**Kick-off: long-stroke rack and pinion linear slide**

We need a horizontal, servo-driven rack and pinion slide for operators who run transfer lines and repair them themselves. They want wear parts they can buy anywhere and change with hand tools. Expect 150 a year. It is a mid-priced product: cost matters, but not ahead of uptime.

**Duty**
- Payload 500 kg, centred on the deck, its centre of mass up to 300 mm above it.
- Top speed 2 m/s, acceleration 2 m/s², two shifts.
- At least 1,900 mm of travel, clear of the limit switches.
- No more than 0.1 mm lost on reversal.
- End stops that take the loaded carriage at setting speed, 0.5 m/s.
- Dry indoor hall with some dust.

**What it must fit**
- The operator's frame: five cross members at 750 mm pitch, each with two M12 screws 120 mm apart across the slide.
- The operator's standard servo: 2 kW, 6.4 Nm continuous, 19 Nm peak, 3,000 rpm rated, 6,000 rpm maximum, rotor 4.5 kg cm², 8 kg. Pilot 95 × 5 mm, four M8 on a 115 mm circle, shaft 22 × 45 mm. The drive must survive its peak torque.
- The operator adds motor, cable chain, switches and guards. Provide places to fix the chain and the switches.

**Limits, without the motor**
- Length 3,700 mm, width 300 mm.
- Deck no more than 310 mm above the frame.
- Mass 320 kg, the rating of the hall's hoist.
- A flat area of at least 300 × 200 mm on the deck, with means to bolt and locate a fixture.

**Service**
- Greasing, and changing the drive, must be possible with the load in place.

Processes and suppliers are open.

**Design reasoning**

## What 500 kg at 2 m/s asks of the drive

I allow 37 kg for the carriage and drive. With the 8 kg motor, 545 kg moves.

- Accelerating: 545 × 2 = 1.1 kN, plus 0.1 kN of friction, gives 1.2 kN.
- Stopping from 2 m/s in 250 mm, with 10 ms to react: 2² / (2 × 0.23) = 8.7 m/s². The rotor adds the equivalent of 44 kg, so 589 × 8.7 = 5.1 kN.
- Creeping into a stop at 0.5 m/s: ½ × 589 × 0.5² = 74 J, rotor included.

## Where the rack goes

The width limit decides the layout, and the hoist and the deck height decide the beam.

| Choice | Taken | Alternative | Why it loses |
|---|---|---|---|
| Rack | Between the rails, teeth sideways, reducer upright | On the beam's flank | 120 + 100 + 26 + 32 + 57 = 335 mm wide; limit 300 |
| Beam section | 200 × 200 × 8 steel tube | 250 square | Deck rises from 277 to 327 mm; limit 310 |
| Wall | 8 mm | 10 mm | Adds 38 kg, about 328 kg in all; limit 320 |
| Beam material | Steel | Aluminium extrusion | Grows 1 mm more than 3.28 m of steel rail over 30 K |
| Mesh setting | Sliding plate | Eccentric ring | Needs over 3 mm of throw to free the teeth, and turns the motor's plugs with it |

The tube can't be narrower either. The rail pads span 178 mm, and a 180 mm tube has only about 156 mm of flat. Five feet at 750 mm and 150 mm of overhang at each end give a beam of 3,300 mm. Between feet it sags less than 0.01 mm under the loaded carriage.

## Ten millimetres a tooth

The pair is helical, module 3, with exactly 10 mm a tooth. Twenty teeth give 200 mm a turn and a pitch radius of 31.8 mm. A 25-tooth pinion would run into the second rail.

With a 10:1 planetary reducer, 6,000 rpm gives 2 m/s. A ratio of 7:1 would double the load inertia seen by the motor, which is already 55 kg cm², or 12 times the rotor. A ratio of 16:1 would stop at 1.25 m/s.

| | Needed | Available |
|---|---|---|
| Steady thrust | 1.2 kN, accelerating | 6.4 × 10 × 0.95 / 0.0318 = 1.9 kN |
| Peak thrust | 5.1 kN, emergency stop | 19 × 10 × 0.95 / 0.0318 = 5.7 kN |
| Reducer torque | 61 Nm steady, 180 peak | 120 Nm, 190 peak |
| Output bearing nearest the pinion | 2.05 × (59.5 + 37) / 37 = 5.3 kN, about 5.5 with the teeth's axial force; 16.5 peak | 71 kN static |
| Shaft key | 180 Nm / 16 mm / (35 × 3 mm²) = 107 MPa | C45, yield about 340 MPa |

The rack is one stock length of 2,000 mm and one of 1,000, screwed down through the holes they are sold with, 125 mm apart; racks drilled to order can't be bought anywhere. Pinion and felt need 2,650 mm of stroke + 120 between them = 2,770 of these 3,000 mm. Eight M8 screws hold the short one by friction: 8 × 16 × 0.15 = 19 kN, over three times the peak thrust, so it needs no dowels.

## Keeping the mesh constant over the stroke

One stepped pad carries both the master rail and the rack. They bear against opposite sides of one ground rib, so the rack follows the rail that guides the pinion. The second rail is set parallel to the master.

The reducer stands on a plate that slides in a groove across the carriage, 2 mm toward the rack and 6.5 mm away. The teeth overlap by 6 mm, so the plate slid right back frees the pinion. Two set screws set 0.04 mm of play. Four M10 screws then clamp the plate: 4 × 26 kN × 0.1 = 10 kN of friction against a peak horizontal tooth force of 6.1 kN.

## Carriage and guides

Two size 30 profile rails lie at 148 mm centres, with three square blocks each. A size 25 block, 40 mm high, would leave the rib under the carriage touching the rack; this one leaves 5 mm. The load sits ahead of the drive, so the front blocks carry most: 1.5 kN at rest and 1.9 kN when accelerating. The middle blocks halve the plate's free span to 225 mm.

The carriage is 600 × 240 × 16 mm. The fixture's four M10 threads lie 4 mm from the rail lines, and four 8 mm dowel holes locate it. The threads are blind and the dowel holes narrow to 5.5 mm near the bottom, so no screw or dowel can reach a block or the rack.

## Stops that fit above the rails

A polyurethane buffer sits on each end plate, 60 mm above the tube. I size it for 0.6 m/s, about 100 J, and estimate 20 kN. Averaged over its width, the 15 mm plate then sees 20,000 × 60 / (200 × 15² / 6) = 160 MPa, against a yield of 235. A 12 mm plate would see 250. Behind the 40 mm wide buffer, which sits 28 mm off centre, and in the weld the stress is higher: to be worked out with the force of the shock absorbers named below.

## How 150 a year are made

This volume suits stock sections, laser cutting and milling, with no dedicated moulds or dies.

| Piece | Material | Process |
|---|---|---|
| Beam tube | S235 | Sawn, vent holes drilled; screw holes drilled and tapped after welding |
| End plates, stiffeners | S235 | Laser cut, welded |
| Mounting, rail and master pads | S235 | Sawn flat, welded, then milled and ground |
| Carriage and adjusting plates | S235 | Milled, chrome plated |
| Skirts, push blocks | S235 | Sawn bright stock, machined, chrome plated |
| Motor adapter | 6061-T6 | Milled |
| End washer | C45 | Turned, blackened |

Apart from the tube's vent holes, all machining follows the welding. The beam is stress relieved at 600 °C and straightened within 1.5 mm, which the 4 mm of stock on each seat absorbs. The mounting pads are finished first. The beam then stands on them while all upper seats and shoulders are ground in one setting. The pads stop 30 mm short of the end plates, so that cutter and wheel can run out.

Bought are the rails with their blocks, both racks, pinion, reducer, buffers, screws and a felt pinion that greases the rack through its hollow axle.

## Cables and switches

The module carries none. The beam has three M5 pairs for switches, each skirt has two M5 holes for a flag, and the carriage edge has two M6 for the chain bracket. The chain's fixed end would have no place on the beam without two more M6 in the tube's side, at mid-stroke and 200 mm lower. The limit switches trip 250 mm before the buffers.

## Building and repairing it

1. Cramp the master rail to its shoulder and screw it down. Set the second rail parallel within 0.03 mm.
2. Cramp the racks to their shoulder, setting the joint with a mating piece. Fit the buffers.
3. Lower the carriage with its felt pinion along the slant of the teeth, and screw it to the blocks.
4. Lower the drive beside the rack, slide it into mesh, set the play and clamp it. Fit the motor adapter.

In service the drive slides back and lifts straight out behind the load. The grease points are at the carriage's ends, through the skirts and on top behind the drive. The felt's axle has 10 mm of thread and 13 mm of room below its head, so it also comes out with the load in place.

## Check against the brief

| Target | Verdict |
|---|---|
| 500 kg, two shifts | 1.9 kN on the worst block, 3.2 in an emergency stop; life of guides and drive to be tested |
| 2 m/s | Met, exactly at 6,000 rpm |
| 2 m/s² | Met to about 1.5 m/s. Above that its 4.3 Nm exceeds 2 kW: to be tested on the servo's short-time curve |
| 1,900 mm of travel | Met with the buffers: 2,150 mm between switches, of which speeding up and slowing down at 2 m/s² take 2,000. The 250 mm emergency stop needs peak torque at top speed: to be tested. The shock absorbers may cost 2,150 − 1,900 = 250 mm at most: to be checked once their stroke is known |
| 0.1 mm on reversal | 0.04 in the mesh + 0.03 in the reducer = 0.07 mm where it is set; to be tested along the stroke |
| Stops at 0.5 m/s | 74 J against about 100 J, if the motor no longer pushes: to be tested. If it still pushes at its peak, 5.7 kN over about 10 mm of squeeze adds 57 J: missed until shock absorbers replace the buffers |
| Frame and servo fit, peak torque | Met: two M12 120 mm apart on each of five feet at 750 mm; pilot 95, M8 on 115 and shaft 22 mm for the servo; 19 × 10 = 190 Nm even without losses, against 190 |
| Length, width, deck height | Met: 3,330, 258 and 277 mm against 3,700, 300 and 310 |
| 320 kg | Met: first estimated at 270 kg, the pieces add up to about 290 |
| Free deck 300 × 200 mm, fixture | Met: 355 × 240 mm, with four M10 threads and four dowel holes |
| Places for chain and switches | Met: three M5 pairs on the beam for the switches; two M6 on the carriage for the chain, and two in the tube's side for its fixed end |
| Service with the load in place | Met for greasing and the drive |
| Wear parts sold anywhere | Met: the guides and pinion are standard sizes, and the racks are stock lengths with their own holes. All are screwed on, so keys, spanners, cramps, a dial gauge and the mating piece for the rack joint are enough to change them |
| Dust | Blocks have wipers, but the rack is open: to be tested |
| Mid-range cost | Not costed: bought parts, welding, machining and plating have to be priced at 150 a year before release |

The buffers don't take a crash at 2 m/s, about 1,180 J. Full speed relies on the limit switches and the motor's torque; a power failure at speed near an end isn't covered. I count that as missed and don't accept it, as someone may stand there: before release, shock absorbers for this energy plus the motor's push must replace the buffers. Their stroke, and what the end plates and guides then bear, have to be worked out; it may cost travel. The model doesn't have the shock absorbers yet: it still shows the buffers.

Trade-offs I accept:
- The end plates are welded on, so a rail is changed together with its blocks.
- They stand 9 mm above the deck, so a fixture that overhangs the carriage's end needs a spacer.
- A load inertia 12 times the rotor's needs careful servo tuning.

design.py (build123d, millimetres) builds the pieces and their assembly, and ends with product, the parts list, where each made piece names the folder of its shop programs. Its other words: bodies: what moves as one, the first standing still; joins: how the copies of a body hold; joints: a tree, each at 0 in the pose drawn; stops: copies that meet at the end of a range; couples: gears, screws, belts and cables; order: each copy with the way it comes from, and how far; show: about six seconds of the product at work; carries: the load of its use; yearly: how many are made in a year; spec: the ratings, loads, sizes and flows of such a product; aside: pushed off its place meanwhile; tools: tool points with their payload; unit: two parts of one bought reducer or screw. Part 1 of 2:

FILE: design.py
"""Long-stroke rack and pinion slide module: one bare servo axis, sold without motor, cable chain or sensors."""
import math

from build123d import *


# Screws, ISO 4762 and ISO 261: head diameter, key, pitch, clearance hole, counterbore and its depth
HEAD = {5: 8.5, 6: 10, 8: 13, 10: 16}
KEY = {5: 4, 6: 5, 8: 6, 10: 8}
PITCH = {3: 0.5, 5: 0.8, 6: 1, 8: 1.25, 10: 1.5, 12: 1.75}
CLEAR = {3: 3.4, 5: 5.5, 6: 6.6, 8: 9, 10: 11, 12: 13.5}
CBORE = {5: (10, 5.5), 6: (11, 6.5), 8: (14, 8.5)}
BREAK = 0.5  # edge break and lead-in

# Beam: square tube 200 x 200 x 8, EN 10210, closed by two plates that rise above the rails
BEAM, BEAM_L, BEAM_R = 200, 3300, 12
BEAM_WALL = 8
END_H, END_T, END_R = 278, 15, 2
STIFF_SIDE, STIFF_T, STIFF_IN, STIFF_SNIPE, STIFF_HOLE = 182, 8, 170, 12, 80  # over the outer mounting pads, clear of their threads
DRAIN_D, DRAIN_APART = 25, 200  # in the underside, before and behind each stiffener: they vent the beam and let the chips out
SWITCH_DROP, OVERRUN, HOME_IN = 25, 250, 80  # M5 pairs for the user's limit and home switches

# Pads: flats welded on the tube, with 4 of stock on every seat. When the beam is whole, stress relieved and straight within 1.5,
# they are milled on the portal, and all seats and shoulders are then ground with a cup wheel in one setting
PAD_STOCK, PAD_RUN_OUT = 4, 30  # cutter and wheel run out before each end plate
PAD_L = BEAM_L - 2 * PAD_RUN_OUT
RAIL_PAD_W, RAIL_PAD_T = 30, 12 - PAD_STOCK
MASTER_PAD_W, RACK_SEAT, SHOULDER_H, BLOCK_CLEAR = 70, 20 - PAD_STOCK, 4, 1  # one stepped pad for the master rail and the rack
PINION_RELIEF = 2  # a rebate along that pad's raw inner edge keeps it clear of the pinion's tips
MOUNT_W, MOUNT_L, MOUNT_T, MOUNT_HOLES, MOUNT_COUNT, MOUNT_IN = 160, 60, 12 - PAD_STOCK, 120, 5, 150  # two M12 each, for the user's frame
BEAM_TOP = MOUNT_T + BEAM

# Guides: size 30 profile rails and square blocks, ISO 12090
RAIL_W, RAIL_H, RAIL_L = 28, 26, 3280
RAIL_X, RAIL_PITCH, RAIL_HOLES, RAIL_CBORE_H = 74, 80, 41, 12
RAIL_WAIST, RAIL_FOOT, RAIL_HEAD = 21, 6, 10
CORNER_CLEAR = 1  # chamfer on rail and rack, clear of the shoulder's inside corner
BALL_R, BALL_X, BALL_Z, BALL_PLAY = 2.4, 13, (15.4, 25.2), 0.03
BLOCK_W, BLOCK_H, BLOCK_L, BLOCK_LIFT, BLOCK_GAP = 60, 45, 70, 6, 0.8
BLOCK_HOLES, BLOCK_TAP, BLOCK_PITCH = 40, 10, 225
CAP_L, WIPER_L, CAP_STEP, NIPPLE_Z, NIPPLE_TAP = 11, 2.7, 0.5, 36, 6
WIPER_SCREWS, WIPER_TAP = [(-23, 26), (23, 26)], 9
PORT_Z, NOZZLE_D = 34, 9  # the middle blocks are greased from the side, through the skirts
RAIL_Z = BEAM_TOP + RAIL_PAD_T
SEAT_Z = RAIL_Z + BLOCK_H

# Rack and pinion: stock parts, hardened and ground to DIN 6. Module 3, helix 19 deg 31 min 42 s, so 10 mm a tooth and 200 mm a turn
MODULE, PRESSURE, TOOTH_PITCH, PINION_TEETH = 3, 20, 10, 20
HELIX = math.degrees(math.acos(math.pi * MODULE / TOOTH_PITCH))
SLANT = math.tan(math.radians(HELIX))
BACKLASH = 0.04  # with the reducer's 3 arcmin, 0.07 is lost on reversal
PINION_R = PINION_TEETH * TOOTH_PITCH / (2 * math.pi)
FEED = PINION_TEETH * TOOTH_PITCH / 360  # mm of travel a degree
PINION_W, PINION_L, PINION_HUB, PINION_RECESS, PINION_RECESS_H, PINION_FILLET = 31, 59, 50, 44, 5, 0.8
WASHER_D, WASHER_T = 42, 5
WEDGE_BORE, WEDGE_D, WEDGE_T = 13, 19.5, 2.5  # wedge-lock washer pair M12, DIN 25201
RACK, RACK_END_GAP, RACK_L, SHORT_RACK_L = 29, 0.3, 2000, 1000  # stock lengths
RACK_HOLE_IN, RACK_PITCH, RACK_BORE = 9, 125, (10, 15, 9)  # as stocked: hole, counterbore and its depth; the dowel holes are left out
RACK_Z = BEAM_TOP + RACK_SEAT

# A felt pinion behind the reducer greases the rack; it is fed through its axle
FELT_TEETH, FELT_W, FELT_Y, FELT_PLAY = 16, 24, 245, 0.2
AXLE_D, AXLE_COLLAR, AXLE_HEAD, AXLE_HEAD_H, AXLE_BORE = 12, 20, 17, 5, 3
AXLE_THREAD = 10  # shorter than the room under the axle's head, so that a worn felt comes out with the table in place

# Carriage
CAR_L, CAR_W, CAR_T, CAR_Y = 600, 240, 16, 355
RIB_H, RIB_RELIEF = 3, 1  # the master rail's blocks bear against this rib; the others stand clear of it
RIB_X = RAIL_X - BLOCK_W / 2
ROW_Y, LOAD_BACK_Y, LOAD_X, LOAD_DOWEL_X, LOAD_DOWEL_D = 273, 20, 78, 35, 8
LOAD_DEPTH, LOAD_DRILL = 12, 14.5  # blind threads and stepped dowel holes: nothing reaches a block or the rack
CHAIN_Y, CHAIN_PITCH, CHAIN_TAP, CHAIN_DRILL = 230, 30, 10, 13  # two M6 for the user's cable chain bracket
CHAIN_END_Z = 61  # two M6 in the tube's side for the chain's fixed end, 200 below those on the carriage
DRIVE_X, DRIVE_Y = -18, 125
GROOVE_H, GROOVE_PLAY = 3, 0.2
OPENING_D = 98
SKIRT_H, SKIRT_W, SKIRT_T, SKIRT_X, SKIRT_SCREW_X = 40, 15, 5, 119.5, 110
FLAG_PITCH, FLAG_DROP = 30, 14
CAR_TOP = SEAT_Z + CAR_T

# Mesh adjustment: the reducer's plate slides across the carriage in the groove
ADJ_W, ADJ_L, ADJ_T, ADJ_SCREWS = 190, 140, 20, (152, 96)
ADJ_IN, ADJ_BACK = 2, 6.5  # slid right back, the pinion is out of mesh
PUSH_W, PUSH_H, PUSH_T, PUSH_APART, PUSH_HOLES = 36, 30, 12, 50, 20
PUSH_LOW, PUSH_HIGH, PUSH_TAP, PUSH_DRILL, PUSH_SCREW_L = 6.5, 22, 14, 17, 25
FOOT_Z = CAR_TOP - GROOVE_H + ADJ_T

# Planetary reducer, 10:1, with the 115 flange: pilot 110, four holes on 130, shaft 32 x 53. Heights count from its foot.
BODY_D, NECK_D, FOOT, FOOT_T, FOOT_R, FOOT_PCD = 110, 101, 115, 13, 8, 130
RING_Z, RING_TOP, BODY_TOP = 40, 82, 122
PILOT_D, PILOT_H, PILOT_PLAY = 110, 10, 0.04
SHAFT_D, SHAFT_L, SHOULDER_Z, SHAFT_TAP = 32, 53, -12, 28
KEY_W, KEY_H, KEY_L, KEY_SUNK, KEYWAY = 10, 8, 45, 5, 3.3  # DIN 6885 A
# The reducer's inside
GEAR_M, SUN_TEETH, PLANET_TEETH, RING_TEETH, GEAR_SHIFT, GEAR_PLAY = 0.75, 12, 48, 108, 0.3, 0.01
RATIO = 1 + RING_TEETH / SUN_TEETH
PLANET_R = GEAR_M * (SUN_TEETH + PLANET_TEETH) / 2
PLANET_ANGLES = [0, 120, 240]
GEAR_Z, GEAR_W, THRUST_T, PIN_D, NEEDLE_D = 54, 18, 1, 10, 2
CAGE_D, CAGE_Z, CAGE_TOP, CAGE_BORE, WINDOW_D = 74, 46, 79, 25, 40
OUT_JOURNAL, OUT_COLLAR, JOURNAL, COLLAR = 40, 48, 35, 42
# Two taper roller bearings 32008 X, back to back, preloaded by the circlip's thickness: their load centres lie 37 apart.
# C 52.8 kN and C0 71 kN against 5.5 kN at the steady thrust (50,000 h at 2 m/s) and 16.5 kN at its peak.
OUT_BEARING, OUT_BEARING_Z = (OUT_JOURNAL, 68, 19), (0, 26)
CUP_W, CUP_BORE, CUP_ANGLE, CONE_ANGLE, CONE_RIB, ROLLER_L, ROLLERS = 14.5, 63.5, 14, 11, (55, 3), 13, 20
IN_BEARING, IN_BEARING_Z = (JOURNAL, 62, 14), 92  # 6007
SEAL_T, SEAL_GRIP, OUT_SEAL_Z, IN_SEAL_Z, CLIP_T, CLIP_GROOVE = 7, 1.5, -9.5, 111, 1.5, 1
SPIGOT_D, SPIGOT_H, TIE_PCD, TIE_Z, TIE_L = 84, 3, 92, 92, 60
SUN_SHANK, HUB_Z, HUB_TOP, HUB_NECK, MOTOR_BORE_Z = 16, 82, 138, 28, 97
SUN_TIGHT, PIN_TIGHT = 0.03, 0.02  # press fits of the sun in the hub, and of the planets' pins in the carrier
CLAMP_D, CLAMP_H, CLAMP_SLIT, PINCH_Y, PINCH_SEAT = 58, 15, 2, 20, 9
CLAMP_Z = HUB_TOP - CLAMP_H

# Motor adapter, for a 100-frame servo of 1.5 to 2 kW: pilot 95 x 5, 4 x M8 on 115, shaft 22 x 45
ADAPTER, ADAPTER_T, ADAPTER_CORNER, ADAPTER_BORE, ADAPTER_PCD, ADAPTER_TAP = 104, 22, 4, 68, 82, 12
MOTOR_PILOT, MOTOR_PILOT_H, MOTOR_PCD, MOTOR_SHAFT = 95, 5.5, 115, 22
ACCESS_D, ACCESS_L, ACCESS_Z = 8, 35, CLAMP_Z + CLAMP_H / 2 - BODY_TOP

# Buffers: polyurethane bonded to a steel base, whose screws lie below the carriage. Squeezed by half, one stops the rated load
# from 0.6 m/s (100 J, 20 kN; the end plate bears 30). From 2 m/s the motor stops it in 235, within the limit switch's OVERRUN.
BUFFER_W, BUFFER_H, BUFFER_L, BUFFER_X, BUFFER_Z = 40, 26, 25, -28, 260
BUFFER_HOLES, BUFFER_DROP, BUFFER_BASE, BUFFER_TAP, BUFFER_DRILL = 20, 25, 4, 10, 12

# Places that follow from the sizes
PITCH_X = DRIVE_X + PINION_R  # the rack's pitch line
RACK_X = PITCH_X + RACK - MODULE  # the rack's back
RACK_JOINT_Y = PAD_L / 2 - RACK_L  # the long rack ends with its pad, where the felt pinion runs furthest
PINION_Z = FOOT_Z + SHOULDER_Z - PINION_L
FELT_X = PITCH_X - FELT_TEETH * TOOTH_PITCH / (2 * math.pi)
FELT_DROP = SEAT_Z - RIB_H - RACK_Z - RACK / 2  # from the carriage's rib to the middle of the teeth
SLOT_L, SLOT_SHIFT = ADJ_IN + ADJ_BACK, (ADJ_BACK - ADJ_IN) / 2
HALF_STROKE = (BEAM_L - CAR_L) / 2 - BUFFER_L
SIDES = (-1, 1)


def row(pitch, count):
    """Evenly spaced places about zero."""
    return [(k - (count - 1) / 2) * pitch for k in range(count)]


def circle(diameter, count, start=0):
    """Evenly spaced places on a pitch circle."""
    return [polar(diameter / 2, start + 360 * k / count) for k in range(count)]


def polar(radius, angle):
    return radius * math.cos(math.radians(angle)), radius * math.sin(math.radians(angle))


RAIL_YS = row(RAIL_PITCH, RAIL_HOLES)
RACK_SCREW_YS = [RACK_JOINT_Y + reach / 2 + y for reach in (-SHORT_RACK_L, RACK_L) for y in row(RACK_PITCH, abs(reach) // RACK_PITCH)]
STIFF_YS = row(BEAM_L - 2 * STIFF_IN, 2)
MOUNT_YS = row((BEAM_L - 2 * MOUNT_IN) / (MOUNT_COUNT - 1), MOUNT_COUNT)
MOUNT_XS = row(MOUNT_HOLES, 2)
DRAIN_YS = [y + dy for y in STIFF_YS for dy in row(DRAIN_APART, 2)]
TRIPS = (OVERRUN - HALF_STROKE, OVERRUN + HOME_IN - HALF_STROKE, HALF_STROKE - OVERRUN)  # where the carriage's middle is when a switch trips
SWITCH_YS = [y - DRIVE_Y + dy for y in TRIPS for dy in row(FLAG_PITCH, 2)]
BLOCKS = [(side * RAIL_X, y) for side in SIDES for y in row(BLOCK_PITCH, 3)]
BLOCK_TAPS = [(x, y) for x in row(BLOCK_HOLES, 2) for y in row(BLOCK_HOLES, 2)]
BLOCK_SCREWS = [(x + dx, y + dy) for x, y in BLOCKS for dx, dy in BLOCK_TAPS]
SKIRT_SCREWS = [(side * SKIRT_SCREW_X, y) for side in SIDES for y in row(ROW_Y, 3)]
LOAD_TAPS = [(side * LOAD_X, y) for side in SIDES for y in (-ROW_Y, LOAD_BACK_Y)]
LOAD_DOWELS = [(side * LOAD_DOWEL_X, y) for side in SIDES for y in (-ROW_Y, LOAD_BACK_Y)]
CHAIN_YS = [CHAIN_Y + y for y in row(CHAIN_PITCH, 2)]
ADJ_SLOTS = [(x, y) for x in row(ADJ_SCREWS[0], 2) for y in row(ADJ_SCREWS[1], 2)]
ADJ_TAPS = [(DRIVE_X + x, DRIVE_Y + y) for x, y in ADJ_SLOTS]
PORT_Y = -(BLOCK_L + CAP_L) / 2
PUSH_YS = [DRIVE_Y + y for y in row(PUSH_APART, 2)]
PUSH_TAP_YS = [y + dy for y in PUSH_YS for dy in row(PUSH_HOLES, 2)]
FLAG_YS = [DRIVE_Y + y for y in row(FLAG_PITCH, 2)]
BUFFER_XS = [BUFFER_X + x for x in row(BUFFER_HOLES, 2)]
FOOT_HOLES, TIE_HOLES = circle(FOOT_PCD, 4, 45), circle(TIE_PCD, 4)
ADAPTER_HOLES, MOTOR_HOLES = circle(ADAPTER_PCD, 4, 45), circle(MOTOR_PCD, 4, 45)
UP = (Align.CENTER, Align.CENTER, Align.MIN)
DOWN = (Align.CENTER, Align.CENTER, Align.MAX)


def at(z, places):
    return [(x, y, z) for x, y in places]


def half_section(*corners):
    """The sketch of a round piece: (diameter, height) corners."""
    with BuildSketch(Plane.XZ) as sketch:
        with BuildLine():
            Polyline(*[(d / 2, z) for d, z in corners], close=True)
        make_face()
    return sketch.sketch


def gear_outline(module, teeth, thinner, turn=0, helix=0, tip=1, root=1.25, root_round=0, shift=0):
    """Transverse section of an involute gear, with a tooth on +x before it is turned."""
    lean = math.cos(math.radians(helix))
    pitch_r = module * teeth / 2 / lean
    pressure = math.atan(math.tan(math.radians(PRESSURE)) / lean)
    base_r, tip_r, root_r = pitch_r * math.cos(pressure), pitch_r + (tip + shift) * module, pitch_r - (root - shift) * module
    thinner -= 2 * shift * module * math.tan(pressure)

    def half(radius):
        roll = math.acos(min(base_r / radius, 1))
        return math.degrees(math.pi / 2 / teeth - thinner / 2 / pitch_r + math.tan(pressure) - pressure - math.tan(roll) + roll)

    low = max(base_r, root_r)
    radii = [low + (tip_r - low) * (k / 5) ** 1.5 for k in range(6)]
    with BuildSketch() as sketch:
        with BuildLine():
            for k in range(teeth):
                middle, step = turn + 360 * k / teeth, 360 / teeth
                for side in SIDES:
                    Spline(*[polar(r, middle + side * half(r)) for r in radii])
                    if root_r < low:
                        Line(polar(root_r, middle + side * half(low)), polar(low, middle + side * half(low)))
                ThreePointArc(*[polar(tip_r, middle + way * half(tip_r)) for way in (-1, 0, 1)])
                ThreePointArc(*[polar(root_r, middle + a) for a in (half(low), step / 2, step - half(low))])
        make_face()
        if root_round:
            fillet([corner for corner in sketch.vertices() if math.hypot(corner.X, corner.Y) < root_r + 0.01], root_round * module)
    return sketch.sketch


def rail_channel(gap):
    """The room that the rail takes in a block's parts."""
    with BuildSketch(Plane.XZ) as sketch:
        Rectangle(RAIL_W + 2 * gap, RAIL_H + gap, align=(Align.CENTER, Align.MIN))
    return sketch.sketch


def ball_rows(radius):
    with BuildSketch(Plane.XZ) as sketch:
        with Locations(*[(side * BALL_X, z) for side in SIDES for z in BALL_Z]):
            Circle(radius)
    return sketch.sketch


# The welded beam

def make_beam_tube():
    with BuildPart() as tube:
        with BuildSketch(Plane.XZ):
            with Locations((0, BEAM / 2)):
                RectangleRounded(BEAM, BEAM, BEAM_R)
                RectangleRounded(BEAM - 2 * BEAM_WALL, BEAM - 2 * BEAM_WALL, BEAM_R - BEAM_WALL, mode=Mode.SUBTRACT)
        extrude(amount=BEAM_L / 2, both=True)
        # The pads' holes run on through the top wall
        with Locations(*[(side * RAIL_X, y, BEAM) for side in SIDES for y in RAIL_YS], *[(RACK_X - RACK_HOLE_IN, y, BEAM) for y in RACK_SCREW_YS]):
            Hole(8 / 2, 2 * BEAM_WALL)
        with Locations(*[Location((x, y, 0), (180, 0, 0)) for x in MOUNT_XS for y in MOUNT_YS]):
            Hole(12 / 2, 2 * BEAM_WALL)
        with Locations(*[Location((0, y, 0), (180, 0, 0)) for y in DRAIN_YS]):
            Hole(DRAIN_D / 2, 2 * BEAM_WALL)
        with Locations(*[Location((-BEAM / 2, y, BEAM - SWITCH_DROP), (0, -90, 0)) for y in SWITCH_YS]):
            Hole(5 / 2, 2 * BEAM_WALL)
        with Locations(*[Location((-BEAM / 2, y, CHAIN_END_Z), (0, -90, 0)) for y in CHAIN_YS]):
            Hole(6 / 2, 2 * BEAM_WALL)
    return tube.part


def make_stiffener():
    with BuildPart() as plate:
        with BuildSketch() as outline:
            Rectangle(STIFF_SIDE, STIFF_SIDE)
            chamfer(outline.vertices(), STIFF_SNIPE)
            Circle(STIFF_HOLE / 2, mode=Mode.SUBTRACT)
        extrude(amount=STIFF_T)
    return plate.part


def make_end_plate(hand=1):
    """Lies inner face up. Its mirror image closes the other end."""
    with BuildPart() as plate:
        with BuildSketch():
            RectangleRounded(BEAM, END_H, END_R, align=(Align.CENTER, Align.MIN))
        extrude(amount=-END_T)
        with Locations(*[(hand * x, BUFFER_Z - BUFFER_DROP) for x in BUFFER_XS]):
            Hole(6 / 2, BUFFER_TAP)
            Hole((6 - PITCH[6]) / 2, BUFFER_DRILL)
    return plate.part


def make_far_end_plate():
    return make_end_plate()


def make_near_end_plate():
    return make_end_plate(hand=-1)


def make_rail_pad():
    with BuildPart() as pad:
        Box(RAIL_PAD_W, PAD_L, RAIL_PAD_T, align=UP)
        with GridLocations(0, RAIL_PITCH, 1, RAIL_HOLES):
            Hole(8 / 2)
    return pad.part


def make_master_pad():
    """The master rail lies on x = 0. It and the rack bear against the two sides of one rib, which keeps the depth of mesh along the stroke."""
    outer, rack, lip, rail = RAIL_PAD_W / 2, RACK_X - RAIL_X, -BLOCK_W / 2 - BLOCK_CLEAR, -RAIL_W / 2
    inner = outer - MASTER_PAD_W
    with BuildPart() as pad:
        with BuildSketch(Plane.XZ):
            Polygon((inner, 0), (outer, 0), (outer, RAIL_PAD_T), (rail, RAIL_PAD_T), (rail, RAIL_PAD_T + SHOULDER_H), (lip, RAIL_PAD_T + SHOULDER_H),
                    (lip, RACK_SEAT + PAD_STOCK), (rack, RACK_SEAT + PAD_STOCK), (rack, RACK_SEAT), (inner + PINION_RELIEF, RACK_SEAT),
                    (inner + PINION_RELIEF, RACK_SEAT - PINION_RELIEF), (inner, RACK_SEAT - PINION_RELIEF), align=None)
        extrude(amount=PAD_L / 2, both=True)
        with GridLocations(0, RAIL_PITCH, 1, RAIL_HOLES):
            Hole(8 / 2)
        with Locations(*[(rack - RACK_HOLE_IN, y) for y in RACK_SCREW_YS]):
            Hole(8 / 2)
    return pad.part


def make_mounting_pad():
    """Lies upside down, its length along y. The five are finished first, to one plane, and the beam stands on them for its seats."""
    with BuildPart() as pad:
        Box(MOUNT_L, MOUNT_W, MOUNT_T, align=UP)
        with GridLocations(0, MOUNT_HOLES, 1, 2):
            Hole(12 / 2)
    return pad.part


def make_buffer():
    with BuildPart() as buffer:
        with Locations((0, 0, BUFFER_BASE)):
            Box(BUFFER_W, BUFFER_H, BUFFER_L - BUFFER_BASE, align=UP)
        fillet(buffer.edges().filter_by(Axis.Z), 2)
    return buffer.part


def make_buffer_base():
    with BuildPart() as base:
        with Locations((0, -BUFFER_DROP / 2)):
            Box(BUFFER_W, BUFFER_H + BUFFER_DROP, BUFFER_BASE, align=UP)
        fillet(base.edges().filter_by(Axis.Z), 2)
        with Locations((0, -BUFFER_DROP)), GridLocations(BUFFER_HOLES, 0, 2, 1):
            Hole(CLEAR[6] / 2)
    return base.part


# Guides

def make_rail():
    neck = (RAIL_W - RAIL_WAIST) / 2
    with BuildPart() as rail:
        with BuildSketch(Plane.XZ):
            with BuildLine() as half:
                Polyline((0, 0), (RAIL_W / 2 - CORNER_CLEAR, 0), (RAIL_W / 2, CORNER_CLEAR), (RAIL_W / 2, RAIL_FOOT), (RAIL_WAIST / 2, RAIL_FOOT + neck),
                         (RAIL_WAIST / 2, RAIL_H - RAIL_HEAD - 1), (RAIL_W / 2, RAIL_H - RAIL_HEAD), (RAIL_W / 2, RAIL_H), (0, RAIL_H))
                mirror(half.line, Plane.YZ)
            make_face()
        extrude(amount=RAIL_L / 2, both=True)
        extrude(ball_rows(BALL_R), RAIL_L / 2, both=True, mode=Mode.SUBTRACT)
        with Locations(*[(0, y, RAIL_H) for y in RAIL_YS]):
            CounterBoreHole(CLEAR[8] / 2, CBORE[8][0] / 2, RAIL_CBORE_H, RAIL_H)
    return rail.part


def make_guide_block():
    with BuildPart() as block:
        with Locations((0, 0, BLOCK_LIFT)):
            Box(BLOCK_W, BLOCK_L, BLOCK_H - BLOCK_LIFT, align=UP)
        chamfer(block.edges().filter_by(Axis.Y), BREAK)
        extrude(rail_channel(BLOCK_GAP), BLOCK_L / 2, both=True, mode=Mode.SUBTRACT)
        # The four loaded rows of balls, as bars
        extrude(ball_rows(BALL_R - BALL_PLAY), BLOCK_L / 2, both=True)
        with Locations(*at(BLOCK_H, BLOCK_TAPS)):
            Hole(8 / 2, BLOCK_TAP)
        with Locations(*[Location((x, end * BLOCK_L / 2, z), (-90 * end, 0, 0)) for x, z in WIPER_SCREWS for end in SIDES]):
            Hole(3 / 2, WIPER_TAP)
    return block.part


def make_block_cap():
    """Turns the balls back; it lies from y = 0 toward -y."""
    with BuildPart() as cap:
        with BuildSketch(Plane.XZ):
            with Locations((0, (BLOCK_H + BLOCK_LIFT) / 2)):
                RectangleRounded(BLOCK_W - 2 * CAP_STEP, BLOCK_H - BLOCK_LIFT - 2 * CAP_STEP, 2)
        extrude(amount=CAP_L)
        extrude(rail_channel(BLOCK_GAP), CAP_L, mode=Mode.SUBTRACT)
        with Locations(Plane.XZ.offset(CAP_L)):
            with Locations(*WIPER_SCREWS):
                Hole(CLEAR[3] / 2)
            with Locations((0, NIPPLE_Z)):
                Hole(6 / 2, NIPPLE_TAP)
        with Locations(Location((BLOCK_W / 2 - CAP_STEP, -CAP_L / 2, PORT_Z), (0, 90, 0))):
            Hole(6 / 2, NIPPLE_TAP)
    return cap.part


def make_block_wiper():
    with BuildPart() as wiper:
        with BuildSketch(Plane.XZ):
            with Locations((0, (BLOCK_H + BLOCK_LIFT) / 2)):
                RectangleRounded(BLOCK_W - 4 * CAP_STEP, BLOCK_H - BLOCK_LIFT - 4 * CAP_STEP, 2)
        extrude(amount=WIPER_L)
        extrude(rail_channel(0.1), WIPER_L, mode=Mode.SUBTRACT)
        with Locations(Plane.XZ):
            with Locations(*WIPER_SCREWS):
                Hole(CLEAR[3] / 2)
            with Locations((0, NIPPLE_Z)):
                Hole(CLEAR[6] / 2)
    return wiper.part


def make_grease_nipple(d=6, flats=8):
    """Cone nipple, DIN 71412."""
    with BuildPart() as nipple:
        with BuildSketch():
            RegularPolygon(flats / 2, 6, major_radius=False)
        extrude(amount=4)
        revolve(half_section((1.5, 4), (6.5, 4), (4.5, 7), (6.5, 9), (6.5, 10), (4, 12), (1.5, 12)), Axis.Z)
        Cylinder(d / 2, NIPPLE_TAP + 1, align=DOWN)
        Hole(1.5 / 2)  # its check ball is left out
    return nipple.part


def make_side_nipple():
    """Funnel nipple M6, DIN 3405 A, for a pointed nozzle."""
    with BuildPart() as nipple:
        with BuildSketch():
            RegularPolygon(3.5, 6, major_radius=False)
        extrude(amount=3)
        Cylinder(6 / 2, NIPPLE_TAP - 1, align=DOWN)
        revolve(half_section((0, 1), (2, 1), (6, 3), (0, 3)), Axis.Z, mode=Mode.SUBTRACT)
    return nipple.part


# Rack and pinion

def make_rack(reach=RACK_L):
    """Right-hand helical. It runs from the joint at y = 0, its back on x = 0, its teeth toward -x; both ends lie along the middle of a gap."""
    pitch_x, lean, length = MODULE - RACK, SLANT * RACK / 2, abs(reach)
    flank = math.tan(math.radians(PRESSURE)) / math.cos(math.radians(HELIX))
    gap = [(pitch_x + depth, side * (TOOTH_PITCH / 4 - depth * flank)) for side, depth in ((-1, -MODULE), (-1, 1.25 * MODULE), (1, 1.25 * MODULE), (1, -MODULE))]
    with BuildPart() as rack:
        with BuildSketch(Plane.XY.shift_origin((0, reach / 2 + lean, 0))):
            Rectangle(RACK, length - 2 * RACK_END_GAP, align=(Align.MAX, Align.CENTER))
            with GridLocations(0, TOOTH_PITCH, 1, length // TOOTH_PITCH + 1):
                Polygon(*gap, align=None, mode=Mode.SUBTRACT)
        extrude(amount=math.hypot(RACK, 2 * lean), dir=Vector(0, -SLANT, 1).normalized())
        chamfer(rack.edges().group_by(Axis.X)[-1].filter_by(Axis.Y), CORNER_CLEAR)
        with Locations(*[(-RACK_HOLE_IN, y - RACK_JOINT_Y, RACK) for y in RACK_SCREW_YS if (y - RACK_JOINT_Y) * reach > 0]):
            CounterBoreHole(RACK_BORE[0] / 2, RACK_BORE[1] / 2, RACK_BORE[2])
    return rack.part


def make_short_rack():
    return make_rack(-SHORT_RACK_L)


def make_pinion():
    """Left-hand helical, keyed to the reducer's shaft."""
    # Real cutters round the corners of the keyway and the roots of the rack; they are drawn sharp
    twist = math.degrees(PINION_W * SLANT / PINION_R)
    teeth = gear_outline(MODULE, PINION_TEETH, BACKLASH, turn=twist / 2, helix=HELIX, root_round=0.5)
    with BuildPart() as pinion:
        add(Solid.extrude_linear_with_rotation(teeth.face(), (0, 0, 0), (0, 0, PINION_W), -twist))
        revolve(half_section((0, PINION_W), (PINION_HUB, PINION_W), (PINION_HUB, PINION_L - 1), (PINION_HUB - 2, PINION_L), (0, PINION_L)), Axis.Z)
        fillet(pinion.edges(Select.LAST).filter_by(GeomType.CIRCLE).sort_by(Axis.Z)[0], PINION_FILLET)
        revolve(half_section((0, 0), (PINION_RECESS, 0), (PINION_RECESS, PINION_RECESS_H), (SHAFT_D, PINION_RECESS_H), (SHAFT_D, PINION_L - 1),
                             (SHAFT_D + 2, PINION_L), (0, PINION_L)), Axis.Z, mode=Mode.SUBTRACT)
        fillet(pinion.edges().filter_by_position(Axis.Z, PINION_RECESS_H, PINION_RECESS_H).sort_by(SortBy.LENGTH)[-1], PINION_FILLET)
        Box(SHAFT_D / 2 + KEYWAY, KEY_W, PINION_L, align=(Align.MIN, Align.CENTER, Align.MIN), mode=Mode.SUBTRACT)
    return pinion.part


def make_end_washer():
    with BuildPart() as washer:
        Cylinder(WASHER_D / 2, WASHER_T, align=UP)
        chamfer(washer.edges().sort_by(Axis.Z)[-1], BREAK)
        Hole(CLEAR[12] / 2)
    return washer.part


def make_felt_pinion():
    """Lies about its middle plane."""
    twist = math.degrees(FELT_W * SLANT / (PITCH_X - FELT_X))
    teeth = gear_outline(MODULE, FELT_TEETH, 0, turn=twist / 2, helix=HELIX, tip=0.9)
    with BuildPart() as pinion:
        add(Solid.extrude_linear_with_rotation((Plane.XY.offset(-FELT_W / 2) * teeth).face(), (0, 0, -FELT_W / 2), (0, 0, FELT_W), -twist))
        Hole((AXLE_D + FELT_PLAY) / 2)
    return pinion.part


def make_felt_axle():
    """Screws into the carriage's rib at z = 0. Grease from the nipple in the same hole goes down its bore and out into the felt."""
    top, collar, head = AXLE_THREAD, FELT_W / 2 + FELT_PLAY - FELT_DROP, -FELT_W / 2 - FELT_PLAY - FELT_DROP
    with BuildPart() as axle:
        revolve(half_section((0, head), (AXLE_D, head), (AXLE_D, collar), (AXLE_COLLAR, collar), (AXLE_COLLAR, 0), (10, 0), (10, top - BREAK), (9, top), (0, top)), Axis.Z)
        with BuildSketch(Plane.XY.offset(head)):
            RegularPolygon(AXLE_HEAD / 2, 6, major_radius=False)
        extrude(amount=-AXLE_HEAD_H)
        with Locations((0, 0, top)):
            Hole(AXLE_BORE / 2, top + FELT_DROP + AXLE_BORE)
        with Locations(Location((0, 0, -FELT_DROP), (0, 90, 0))):
            Hole(2 / 2)
    return axle.part


# Carriage

def make_carriage_plate():
    """The block seats lie on z = 0."""
    with BuildPart() as plate:
        Box(CAR_W, CAR_L, CAR_T, align=UP)
        chamfer(plate.edges().group_by(Axis.Z)[-1], BREAK)
        with Locations((RIB_RELIEF / 2, 0)):
            Box(2 * RIB_X - RIB_RELIEF, CAR_L, RIB_H, align=DOWN)
        with Locations((0, DRIVE_Y, CAR_T)):
            Box(CAR_W, ADJ_L + GROOVE_PLAY, GROOVE_H, align=DOWN, mode=Mode.SUBTRACT)
        chamfer(plate.edges().group_by(Axis.Z)[-1].filter_by(Axis.X).filter_by_position(Axis.Y, DRIVE_Y - ADJ_L, DRIVE_Y + ADJ_L), BREAK)
        with Locations((DRIVE_X, DRIVE_Y)):
            Hole(OPENING_D / 2)
        with Locations(*at(CAR_T, BLOCK_SCREWS)):
            CounterBoreHole(CLEAR[8] / 2, CBORE[8][0] / 2, CBORE[8][1])
        with Locations(*at(CAR_T, SKIRT_SCREWS)):
            CounterBoreHole(CLEAR[5] / 2, CBORE[5][0] / 2, CBORE[5][1])
        with Locations(*ADJ_TAPS, (FELT_X, FELT_Y)):
            Hole(10 / 2)
        # The load face: four M10 and four dowel holes H7 round the free deck
        with Locations(*at(CAR_T, LOAD_TAPS)):
            CounterBoreHole((10 - PITCH[10]) / 2, 10 / 2, LOAD_DEPTH, LOAD_DRILL)
        with Locations(*at(CAR_T - LOAD_DRILL, LOAD_DOWELS)):
            CounterSinkHole(CLEAR[5] / 2, LOAD_DOWEL_D / 2, counter_sink_angle=118)
        with Locations(*[Location((-CAR_W / 2, y, CAR_T / 2), (0, -90, 0)) for y in CHAIN_YS]):
            Hole(6 / 2, CHAIN_TAP)
            Hole((6 - PITCH[6]) / 2, CHAIN_DRILL)
        with Locations(*[Location((-CAR_W / 2, y, PUSH_LOW), (0, -90, 0)) for y in PUSH_TAP_YS]):
            Hole(5 / 2, PUSH_TAP)
            Hole((5 - PITCH[5]) / 2, PUSH_DRILL)
    return plate.part


def make_skirt():
    """An angle that hangs under the carriage's edge. It lies upside down, its heel on the y axis."""
    with BuildPart() as skirt:
        with BuildSketch(Plane.XZ):
            Rectangle(SKIRT_W, SKIRT_T, align=Align.MIN)
            Rectangle(SKIRT_T, SKIRT_H, align=Align.MIN)
        extrude(amount=CAR_L / 2, both=True)
        with Locations(*[(SKIRT_X - SKIRT_SCREW_X, y) for y in row(ROW_Y, 3)]):
            Hole(5 / 2)
        # Two M5 for the user's switch flag
        with Locations(*[Location((0, y, FLAG_DROP), (0, 90, 0)) for y in FLAG_YS]):
            Hole(5 / 2)
        with Locations(Location((0, PORT_Y, BLOCK_H - PORT_Z), (0, 90, 0))):
            Hole(NOZZLE_D / 2)
    return skirt.part


def make_adjusting_plate():
    with BuildPart() as plate:
        Box(ADJ_W, ADJ_L, ADJ_T, align=UP)
        Hole(PILOT_D / 2)
        chamfer(plate.edges().group_by(Axis.Z)[0] + plate.edges().group_by(Axis.Z)[-1], BREAK)
        with BuildSketch():
            with Locations(*ADJ_SLOTS), Locations((SLOT_SHIFT, 0)):
                SlotCenterToCenter(SLOT_L, CLEAR[10])
        extrude(amount=ADJ_T, mode=Mode.SUBTRACT)
        with Locations(*FOOT_HOLES):
            Hole(8 / 2)
    return plate.part


def make_push_block():
    """Lies on the face that meets the carriage."""
    with BuildPart() as block:
        Box(PUSH_W, PUSH_H, PUSH_T, align=(Align.CENTER, Align.MIN, Align.MIN))
        chamfer(block.edges().group_by(Axis.Z)[-1], BREAK)
        with Locations(*[(x, PUSH_LOW) for x in row(PUSH_HOLES, 2)]):
            Hole(CLEAR[5] / 2)
        with Locations((0, PUSH_HIGH)):
            Hole(8 / 2)
    return block.part


def make_motor_adapter():
    floor = ADAPTER_T - MOTOR_PILOT_H
    with BuildPart() as adapter:
        with BuildSketch() as outline:
            Rectangle(ADAPTER, ADAPTER)
            chamfer(outline.vertices(), ADAPTER_CORNER)
        extrude(amount=ADAPTER_T)
        with Locations((0, 0, ADAPTER_T)):
            CounterBoreHole(ADAPTER_BORE / 2, MOTOR_PILOT / 2, MOTOR_PILOT_H)
        chamfer(adapter.edges().group_by(Axis.Z)[0] + adapter.edges().group_by(Axis.Z)[-1], BREAK)
        with Locations(*at(floor, ADAPTER_HOLES)):
            CounterBoreHole(CLEAR[5] / 2, CBORE[5][0] / 2, CBORE[5][1])
        with Locations(*MOTOR_HOLES):
            Hole(8 / 2)
        # The key reaches the clamp's pinch screw through this hole
        with Locations(Location((ADAPTER / 2, PINCH_Y, ACCESS_Z), (0, 90, 0))):
            Hole(ACCESS_D / 2, ACCESS_L)
    return adapter.part


# The reducer's parts, with the housings, ring gear, carrier, key, sun, hub and clamp ring at their height above the foot

def make_output_housing():
    bore, width = OUT_BEARING[1:]
    pilot, web, top = PILOT_D - PILOT_PLAY, bore - 8, RING_Z + SPIGOT_H
    with BuildPart() as housing:
        with BuildSketch():
            RectangleRounded(FOOT, FOOT, FOOT_R)
        extrude(amount=FOOT_T)
        revolve(half_section((0, -PILOT_H), (pilot - 1, -PILOT_H), (pilot, BREAK - PILOT_H), (pilot, 0), (NECK_D, 0), (NECK_D, RING_Z),
                             (SPIGOT_D, RING_Z), (SPIGOT_D, top), (0, top)), Axis.Z)
        revolve(half_section((0, -PILOT_H), (bore, -PILOT_H), (bore, OUT_BEARING_Z[0] + width), (web, OUT_BEARING_Z[0] + width),
                             (web, OUT_BEARING_Z[1]), (bore, OUT_BEARING_Z[1]), (bore, top), (0, top)), Axis.Z, mode=Mode.SUBTRACT)
        with Locations(*FOOT_HOLES):
            Hole(CLEAR[8] / 2)
        with Locations(*at(RING_Z, TIE_HOLES)):
            Cylinder(5 / 2, ADAPTER_TAP, align=DOWN, mode=Mode.SUBTRACT)
    return housing.part


def make_ring_gear():
    low, high = GEAR_Z - THRUST_T, GEAR_Z + GEAR_W + THRUST_T
    inside = GEAR_M * (RING_TEETH - 3)
    spaces = gear_outline(GEAR_M, RING_TEETH, -GEAR_PLAY, turn=180 / RING_TEETH, tip=1.25, root=0.9, shift=-GEAR_SHIFT)
    with BuildPart() as ring:
        revolve(half_section((SPIGOT_D, RING_Z), (BODY_D - 2, RING_Z), (BODY_D, RING_Z + 1), (BODY_D, RING_TOP - BREAK), (BODY_D - 1, RING_TOP),
                             (SPIGOT_D, RING_TOP), (SPIGOT_D, high), (inside, high), (inside, low), (SPIGOT_D, low)), Axis.Z)
        extrude(spaces, RING_TOP, mode=Mode.SUBTRACT)
        with Locations(*at(RING_TOP, TIE_HOLES)):
            Hole(CLEAR[5] / 2)
    return ring.part


def make_input_housing():
    bore, width = IN_BEARING[1:]
    spigot, top, low, clip = ADAPTER_BORE - PILOT_PLAY, BODY_TOP + SPIGOT_H, RING_TOP - 2, IN_BEARING_Z + width
    with BuildPart() as housing:
        revolve(half_section((bore - 6, low), (SPIGOT_D, low), (SPIGOT_D, RING_TOP), (BODY_D - 1, RING_TOP), (BODY_D, RING_TOP + BREAK),
                             (BODY_D, BODY_TOP - 1), (BODY_D - 2, BODY_TOP), (spigot, BODY_TOP), (spigot, top - BREAK), (spigot - 1, top), (bore, top),
                             (bore, clip + CLIP_T), (bore + 2 * CLIP_GROOVE, clip + CLIP_T), (bore + 2 * CLIP_GROOVE, clip), (bore, clip),
                             (bore, IN_BEARING_Z), (bore - 6, IN_BEARING_Z)), Axis.Z)
        with Locations(*at(BODY_TOP, TIE_HOLES)):
            CounterBoreHole(CLEAR[5] / 2, HEAD[5] / 2 + 0.25, BODY_TOP - TIE_Z)
        with Locations(*at(BODY_TOP, ADAPTER_HOLES)):
            Hole(5 / 2, ADAPTER_TAP)
    return housing.part


def make_planet_carrier():
    """Output shaft and planet cage in one."""
    shaft, tip, clip, groove = SHAFT_D - 0.01, SHOULDER_Z - SHAFT_L, OUT_BEARING_Z[0], OUT_JOURNAL - 2 * CLIP_GROOVE
    collar_z, floor = OUT_BEARING_Z[1] + OUT_BEARING[2], GEAR_Z - THRUST_T
    planets = [polar(PLANET_R, a) for a in PLANET_ANGLES]
    with BuildPart() as carrier:
        revolve(half_section((12, tip), (shaft - 2, tip), (shaft, tip + 1), (shaft, SHOULDER_Z), (OUT_JOURNAL - 1, SHOULDER_Z), (OUT_JOURNAL, SHOULDER_Z + BREAK),
                             (OUT_JOURNAL, clip - CLIP_T), (groove, clip - CLIP_T), (groove, clip), (OUT_JOURNAL, clip), (OUT_JOURNAL, collar_z),
                             (OUT_COLLAR, collar_z), (OUT_COLLAR, CAGE_Z), (CAGE_D, CAGE_Z), (CAGE_D, CAGE_TOP), (CAGE_BORE, CAGE_TOP),
                             (CAGE_BORE, floor - 1), (0, floor - 1), (0, tip + SHAFT_TAP), (12, tip + SHAFT_TAP)), Axis.Z)
        # The windows run out to the rim at their full width: the planets slide in from the side
        with BuildSketch(Plane.XY.offset(floor)):
            with PolarLocations(CAGE_D / 2, len(planets)):
                SlotCenterToCenter(CAGE_D - 2 * PLANET_R, WINDOW_D)
        extrude(amount=GEAR_W + 2 * THRUST_T, mode=Mode.SUBTRACT)
        with Locations(*at(CAGE_Z, planets)):
            Cylinder((PIN_D - PIN_TIGHT) / 2, CAGE_TOP - CAGE_Z, align=UP, mode=Mode.SUBTRACT)
        with BuildSketch(Plane.YZ.offset(SHAFT_D / 2 - KEY_SUNK)):
            with Locations((0, SHOULDER_Z - SHAFT_L / 2)):
                SlotOverall(KEY_L, KEY_W, rotation=90)
        extrude(amount=KEY_H, mode=Mode.SUBTRACT)
    return carrier.part


def make_shaft_key():
    with BuildPart() as key:
        with BuildSketch(Plane.YZ.offset(SHAFT_D / 2 - KEY_SUNK)):
            with Locations((0, SHOULDER_Z - SHAFT_L / 2)):
                SlotOverall(KEY_L, KEY_W, rotation=90)
        extrude(amount=KEY_H)
    return key.part


def make_planet():
    with BuildPart() as planet:
        extrude(gear_outline(GEAR_M, PLANET_TEETH, GEAR_PLAY, shift=-GEAR_SHIFT), GEAR_W - 0.1)
        Hole(PIN_D / 2 + NEEDLE_D + 0.02)
    return planet.part


def make_needle_cage():
    """Needle roller and cage assembly, 10 x 14."""
    middle = (PIN_D + NEEDLE_D) / 2
    with BuildPart() as cage:
        revolve(half_section((2 * middle - 1, 0), (2 * middle + 1, 0), (2 * middle + 1, GEAR_W), (2 * middle - 1, GEAR_W)), Axis.Z)
        with Locations((0, 0, 1)), PolarLocations(middle, 12):
            Cylinder(NEEDLE_D / 2 - 0.005, GEAR_W - 2, align=UP)
    return cage.part


def make_sun_gear():
    shank_z = GEAR_Z + GEAR_W + THRUST_T
    with BuildPart() as sun:
        extrude(Plane.XY.offset(GEAR_Z - BREAK) * gear_outline(GEAR_M, SUN_TEETH, GEAR_PLAY, shift=GEAR_SHIFT), shank_z - GEAR_Z + BREAK)
        with Locations((0, 0, shank_z)):
            Cylinder((SUN_SHANK + SUN_TIGHT) / 2, MOTOR_BORE_Z - 1 - shank_z, align=UP)
    return sun.part


def make_input_hub():
    """Takes the motor's shaft; its slit neck is squeezed by the clamp ring."""
    collar_z, clip = IN_BEARING_Z + IN_BEARING[2], IN_BEARING_Z
    with BuildPart() as hub:
        revolve(half_section((SUN_SHANK, HUB_Z), (JOURNAL - 1, HUB_Z), (JOURNAL, HUB_Z + BREAK), (JOURNAL, clip - CLIP_T),
                             (JOURNAL - 2 * CLIP_GROOVE, clip - CLIP_T), (JOURNAL - 2 * CLIP_GROOVE, clip), (JOURNAL, clip), (JOURNAL, collar_z),
                             (COLLAR, collar_z), (COLLAR, CLAMP_Z), (HUB_NECK, CLAMP_Z), (HUB_NECK, HUB_TOP), (MOTOR_SHAFT + 1, HUB_TOP),
                             (MOTOR_SHAFT, HUB_TOP - BREAK), (MOTOR_SHAFT, MOTOR_BORE_Z), (SUN_SHANK, MOTOR_BORE_Z)), Axis.Z)
        with Locations((0, 0, CLAMP_Z)):
            Box(CLAMP_SLIT, COLLAR, CLAMP_H, align=UP, mode=Mode.SUBTRACT)
    return hub.part


def make_clamp_ring():
    with BuildPart() as ring:
        revolve(half_section((HUB_NECK, CLAMP_Z), (CLAMP_D, CLAMP_Z), (CLAMP_D, HUB_TOP - BREAK), (CLAMP_D - 1, HUB_TOP), (HUB_NECK, HUB_TOP)), Axis.Z)
        with Locations((0, 0, CLAMP_Z)):
            Box(CLAMP_SLIT, CLAMP_D, CLAMP_H, align=(Align.CENTER, Align.MIN, Align.MIN), mode=Mode.SUBTRACT)
        with Locations(Location((PINCH_SEAT, PINCH_Y, CLAMP_Z + CLAMP_H / 2), (0, 90, 0))):
            Cylinder(HEAD[6] / 2 + 0.25, CLAMP_D / 2, align=UP, mode=Mode.SUBTRACT)
            Cylinder(CLEAR[6] / 2, PINCH_SEAT, align=DOWN, mode=Mode.SUBTRACT)
            Cylinder(6 / 2, CLAMP_D, align=DOWN, mode=Mode.SUBTRACT)
    return ring.part


def make_sleeve(bore, outside, height):
    """Washers, pins and spacers."""
    with BuildPart() as sleeve:
        Cylinder(outside / 2, height, align=UP)
        if bore:
            Hole(bore / 2)
    return sleeve.part


def make_circlip(bore, outside):
    with BuildPart() as clip:
        Cylinder(outside / 2, CLIP_T, align=UP)
        Hole(bore / 2)
        Box(outside, 5, CLIP_T, align=(Align.MIN, Align.CENTER, Align.MIN), mode=Mode.SUBTRACT)
    return clip.part


def make_seal(shaft, bore):
    """Lip seal, DIN 3760, open toward +z. Its lip is drawn free, smaller than the shaft."""
    lip = shaft - SEAL_GRIP
    with BuildPart() as seal:
        revolve(half_section((shaft + 2, 0), (bore, 0), (bore, SEAL_T), (bore - 4, SEAL_T), (bore - 4, 2), (shaft + 5, 2), (shaft + 4, SEAL_T - 1),
                             (shaft + 1, SEAL_T - 1), (lip, SEAL_T - 2), (lip, SEAL_T - 2.5)), Axis.Z)
    return seal.part


def make_bearing_ring(bore, outside, width, inner):
    """One ring of a deep groove ball bearing. The inner one carries the balls."""
    middle, ball = (bore + outside) / 2, 0.3 * (outside - bore)
    with BuildPart() as ring:
        Cylinder((middle - 0.6 * ball if inner else outside) / 2, width, align=UP)
        Hole((bore if inner else middle + 0.6 * ball) / 2)
        with Locations((0, 0, width / 2)):
            Torus(middle / 2, ball / 2 + (-0.1 if inner else 0.05), mode=Mode.SUBTRACT)
            if inner:
                with PolarLocations(middle / 2, int(2 * middle / ball), start_angle=10):
                    Sphere(ball / 2)
    return ring.part


def make_bearing_cup():
    """Outer ring of a taper roller bearing whose cone stands on z = 0."""
    outside, width = OUT_BEARING[1:]
    narrow = CUP_BORE - 2 * CUP_W * math.tan(math.radians(CUP_ANGLE))
    with BuildPart() as cup:
        revolve(half_section((CUP_BORE, width - CUP_W), (outside, width - CUP_W), (outside, width), (narrow, width)), Axis.Z)
    return cup.part


def make_bearing_cone():
    """Inner ring with its rollers. Both raceways and the rollers taper to one point on the axis."""
    (bore, _, width), (rib, rib_h) = OUT_BEARING, CONE_RIB
    apex = width - CUP_W + CUP_BORE / 2 / math.tan(math.radians(CUP_ANGLE))
    lean = (CUP_ANGLE + CONE_ANGLE) / 2
    race, spread = 2 * math.tan(math.radians(CONE_ANGLE)), math.tan(math.radians(CUP_ANGLE - lean))
    far = (apex - rib_h - 1) / math.cos(math.radians(lean))
    with BuildPart() as cone:
        revolve(half_section((bore, 0), (rib, 0), (rib, rib_h), ((apex - rib_h) * race + 0.3, rib_h), ((apex - width) * race + 0.3, width), (bore, width)), Axis.Z)
        with PolarLocations(far * math.sin(math.radians(lean)), ROLLERS), Locations(Location((0, 0, rib_h + 1), (0, -lean, 0))):
            Cone(far * spread - 0.03, (far - ROLLER_L) * spread - 0.03, ROLLER_L, align=UP)
    return cone.part


# Standard parts

def make_cap_screw(d, length):
    with BuildPart() as screw:
        revolve(half_section((0, -length), (d - 1.2, -length), (d, 0.6 - length), (d, 0), (HEAD[d], 0), (HEAD[d], 0.9 * d), (HEAD[d] - 0.2 * d, d), (0, d)), Axis.Z)
        with BuildSketch(Plane.XY.offset(d)):
            RegularPolygon(KEY[d] / 2, 6, major_radius=False)
        extrude(amount=-0.55 * d, mode=Mode.SUBTRACT)
    return screw.part


def make_button_screw(d, length):
    with BuildPart() as screw:
        Cylinder(0.95 * d, 0.55 * d, align=UP)
        fillet(screw.edges().sort_by(Axis.Z)[-1], 0.4 * d)
        Cylinder(d / 2, length, align=DOWN)
        with BuildSketch(Plane.XY.offset(0.55 * d)):
            RegularPolygon(d / 3, 6, major_radius=False)
        extrude(amount=-0.35 * d, mode=Mode.SUBTRACT)
    return screw.part


def make_set_screw(d, length):
    with BuildPart() as screw:
        Cylinder(d / 2, length, align=DOWN)
        chamfer(screw.edges().sort_by(Axis.Z)[0], 0.6)
        with BuildSketch():
            RegularPolygon(d / 4, 6, major_radius=False)
        extrude(amount=-d, mode=Mode.SUBTRACT)
    return screw.part


def make_hexagon(flats, height, bore=0, shank=None):
    """A nut, or with a shank (diameter, length) a hexagon bolt."""
    with BuildPart() as hexagon:
        with BuildSketch():
            RegularPolygon(flats / 2, 6, major_radius=False)
        extrude(amount=height)
        revolve(half_section((0, 0), (flats, 0), (1.2 * flats, 1), (1.2 * flats, height - 1), (flats, height), (0, height)), Axis.Z, mode=Mode.INTERSECT)
        if bore:
            Hole(bore / 2)
        if shank:
            Cylinder(shank[0] / 2, shank[1], align=DOWN)
    return hexagon.part

if __name__ == "__main__":
    stiffener, mounting_pad, rail, buffer, skirt = make_stiffener(), make_mounting_pad(), make_rail(), make_buffer(), make_skirt()
    block, cap, wiper, wiper_screw, nipple = make_guide_block(), make_block_cap(), make_block_wiper(), make_button_screw(3, 20), make_grease_nipple()
    buffer_base, side_nipple = make_buffer_base(), make_side_nipple()
    push_block, planet, needles = make_push_block(), make_planet(), make_needle_cage()
    planet_pin, thrust_washer = make_sleeve(0, PIN_D, CAGE_TOP - CAGE_Z), make_sleeve(PIN_D, 2 * PIN_D, THRUST_T)
    cone, cup, washer = make_bearing_cone(), make_bearing_cup(), make_sleeve(10.5, 20, 2)
    push_screw, lock_nut = make_set_screw(8, PUSH_SCREW_L), make_hexagon(13, 4, bore=8)
    screw = {size: make_cap_screw(*size) for size in ((5, 16), (5, 20), (5, TIE_L), (6, 12), (6, 20), (8, 16), (8, 25), (8, 30), (8, 35), (10, 35))}

    carriage = Location((0, CAR_Y, SEAT_Z))
    drive = Location((DRIVE_X, CAR_Y + DRIVE_Y, FOOT_Z))
    blocks = [Location((x, CAR_Y + y, RAIL_Z)) for x, y in BLOCKS]
    block_ends = [place * Rotation(0, 0, turn) * Location((0, -BLOCK_L / 2, 0)) for place in blocks for turn in (0, 180)]
    wiper_faces = [place * Location((0, -CAP_L - WIPER_L, 0), (90, 0, 0)) for place in block_ends]
    nipple_faces = [wiper_faces[2 * k + (y > 0)] for k, (x, y) in enumerate(BLOCKS) if y]
    ported_caps = [block_ends[2 * k + (x < 0)] for k, (x, y) in enumerate(BLOCKS) if not y]
    near_end, far_end = Location((0, -BEAM_L / 2, MOUNT_T), (90, 180, 0)), Location((0, BEAM_L / 2, MOUNT_T), (90, 0, 0))
    buffers = [near_end * Location((-BUFFER_X, BUFFER_Z)), far_end * Location((BUFFER_X, BUFFER_Z))]
    pushers = [carriage * Plane((-CAR_W / 2, y, 0), x_dir=(0, -1, 0), z_dir=(-1, 0, 0)).location for y in PUSH_YS]
    push_reach = CAR_W / 2 + DRIVE_X - ADJ_W / 2
    planets = [drive * Location((*polar(PLANET_R, a), 0), (0, 0, 180 / PLANET_TEETH + a * (1 + SUN_TEETH / PLANET_TEETH))) for a in PLANET_ANGLES]
    pinion_end = Location((DRIVE_X, CAR_Y + DRIVE_Y, PINION_Z + PINION_RECESS_H), (180, 0, 0))
    bearings = [drive * Location((0, 0, OUT_BEARING_Z[0])), drive * Location((0, 0, OUT_BEARING_Z[1] + OUT_BEARING[2]), (180, 0, 0))]
    greaser = carriage * Location((FELT_X, FELT_Y, -RIB_H))

    assembly = Compound(children=[
        Location((0, 0, MOUNT_T)) * make_beam_tube(),  # Beam tube-1
        *[Location((0, y, MOUNT_T + BEAM_WALL + STIFF_SIDE / 2), (90 * end, 0, 0)) * stiffener for end, y in zip(SIDES, STIFF_YS)],  # Stiffener
        near_end * make_near_end_plate(),  # Near end plate-1
        far_end * make_far_end_plate(),  # Far end plate-1
        *[Location((0, y, MOUNT_T), (180, 0, 90)) * mounting_pad for y in MOUNT_YS],  # Mounting pad
        Location((-RAIL_X, 0, BEAM_TOP)) * make_rail_pad(),  # Rail pad-1
        Location((RAIL_X, 0, BEAM_TOP)) * make_master_pad(),  # Master pad-1
        *[Location((side * RAIL_X, 0, RAIL_Z)) * rail for side in SIDES],  # Rail
        *[Location((side * RAIL_X, y, RAIL_Z + RAIL_H - RAIL_CBORE_H)) * screw[8, 30] for side in SIDES for y in RAIL_YS],  # Rail screw
        Location((RACK_X, RACK_JOINT_Y, RACK_Z)) * make_rack(),  # Rack-1
        Location((RACK_X, RACK_JOINT_Y, RACK_Z)) * make_short_rack(),  # Short rack-1
        *[Location((RACK_X - RACK_HOLE_IN, y, RACK_Z + RACK - RACK_BORE[2])) * screw[8, 35] for y in RACK_SCREW_YS],  # Rack screw
        *[place * buffer_base for place in buffers],  # Buffer base
        *[place * buffer for place in buffers],  # Buffer
        *[place * Location((x, -BUFFER_DROP, BUFFER_BASE)) * screw[6, 12] for place in buffers for x in row(BUFFER_HOLES, 2)],  # Buffer screw
        *[place * block for place in blocks],  # Guide block
        *[place * cap for place in block_ends],  # Block cap
        *[place * Location((0, -CAP_L, 0)) * wiper for place in block_ends],  # Block wiper
        *[place * Location(hole) * wiper_screw for place in wiper_faces for hole in WIPER_SCREWS],  # Wiper screw
        *[place * Location((0, NIPPLE_Z)) * nipple for place in nipple_faces],  # Grease nipple
        *[place * Location((BLOCK_W / 2 - CAP_STEP, -CAP_L / 2, PORT_Z), (0, 90, 0)) * side_nipple for place in ported_caps],  # Side nipple
        carriage * make_carriage_plate(),  # Carriage plate-1
        *[carriage * Location(p) * screw[8, 16] for p in at(CAR_T - CBORE[8][1], BLOCK_SCREWS)],  # Block screw
        *[carriage * Rotation(0, 0, turn) * Location((SKIRT_X, 0, 0), (0, 180, 0)) * skirt for turn in (180, 0)],  # Skirt
        *[carriage * Location(p) * screw[5, 16] for p in at(CAR_T - CBORE[5][1], SKIRT_SCREWS)],  # Skirt screw
        greaser * make_felt_axle(),  # Felt axle-1
        greaser * Location((0, 0, -FELT_DROP)) * make_felt_pinion(),  # Felt pinion-1
        greaser * Location((0, 0, CAR_T + RIB_H)) * make_grease_nipple(d=10, flats=11),  # Feed nipple-1
        *[place * push_block for place in pushers],  # Push block
        *[place * Location((x, PUSH_LOW, PUSH_T)) * screw[5, 20] for place in pushers for x in row(PUSH_HOLES, 2)],  # Push block screw
        *[place * Location((0, PUSH_HIGH, PUSH_SCREW_L - push_reach)) * push_screw for place in pushers],  # Push screw
        *[place * Location((0, PUSH_HIGH, PUSH_T)) * lock_nut for place in pushers],  # Lock nut
        drive * Location((0, 0, -ADJ_T)) * make_adjusting_plate(),  # Adjusting plate-1
        *[drive * Location(p) * washer for p in at(0, ADJ_SLOTS)],  # Locking washer
        *[drive * Location(p) * screw[10, 35] for p in at(2, ADJ_SLOTS)],  # Locking screw
        *[drive * Location(p) * screw[8, 25] for p in at(FOOT_T, FOOT_HOLES)],  # Foot screw
        drive * make_output_housing(),  # Output housing-1
        drive * make_ring_gear(),  # Ring gear-1
        drive * make_input_housing(),  # Input housing-1
        *[drive * Location(p) * screw[5, TIE_L] for p in at(TIE_Z, TIE_HOLES)],  # Tie screw
        drive * Location((0, 0, OUT_SEAL_Z)) * make_seal(OUT_JOURNAL, OUT_BEARING[1]),  # Output seal-1
        *[place * cup for place in bearings],  # Output bearing outer ring
        *[place * cone for place in bearings],  # Output bearing inner ring
        drive * Location((0, 0, OUT_BEARING_Z[0] - CLIP_T)) * make_circlip(OUT_JOURNAL - 2 * CLIP_GROOVE, OUT_COLLAR),  # Shaft circlip-1
        drive * Location((0, 0, IN_BEARING_Z - CLIP_T)) * make_circlip(JOURNAL - 2 * CLIP_GROOVE, COLLAR),  # Hub circlip-1
        drive * make_planet_carrier(),  # Planet carrier-1
        drive * make_shaft_key(),  # Shaft key-1
        *[place * Location((0, 0, CAGE_Z)) * planet_pin for place in planets],  # Planet pin
        *[place * Location((0, 0, z)) * thrust_washer for place in planets for z in (GEAR_Z - THRUST_T, GEAR_Z + GEAR_W)],  # Thrust washer
        *[place * Location((0, 0, GEAR_Z)) * needles for place in planets],  # Needle cage
        *[place * Location((0, 0, GEAR_Z + 0.05)) * planet for place in planets],  # Planet
        drive * make_sun_gear(),  # Sun gear-1
        drive * make_input_hub(),  # Input hub-1
        drive * Location((0, 0, IN_BEARING_Z)) * make_bearing_ring(*IN_BEARING, False),  # Input bearing outer ring-1
        drive * Location((0, 0, IN_BEARING_Z)) * make_bearing_ring(*IN_BEARING, True),  # Input bearing inner ring-1
        drive * Location((0, 0, IN_BEARING_Z + IN_BEARING[2])) * make_circlip(IN_BEARING[1] - 6, IN_BEARING[1] + 2 * CLIP_GROOVE),  # Bore circlip-1
        drive * Location((0, 0, IN_SEAL_Z + SEAL_T), (180, 0, 0)) * make_seal(COLLAR, IN_BEARING[1]),  # Input seal-1
        drive * make_clamp_ring(),  # Clamp ring-1
        drive * Location((PINCH_SEAT, PINCH_Y, CLAMP_Z + CLAMP_H / 2), (0, 90, 0)) * screw[6, 20],  # Pinch screw-1
        drive * Location((0, 0, BODY_TOP)) * make_motor_adapter(),  # Motor adapter-1
        *[drive * Location(p) * screw[5, 20] for p in at(BODY_TOP + ADAPTER_T - MOTOR_PILOT_H - CBORE[5][1], ADAPTER_HOLES)],  # Adapter screw
        Location((DRIVE_X, CAR_Y + DRIVE_Y, PINION_Z)) * make_pinion(),  # Pinion-1
        pinion_end * make_end_washer(),  # End washer-1
        pinion_end * Location((0, 0, WASHER_T)) * make_sleeve(WEDGE_BORE, WEDGE_D, WEDGE_T),  # Wedge washer-1
        pinion_end * Location((0, 0, WASHER_T + WEDGE_T)) * make_hexagon(18, 7.5, shank=(12, 30)),  # Pinion bolt-1
    ])
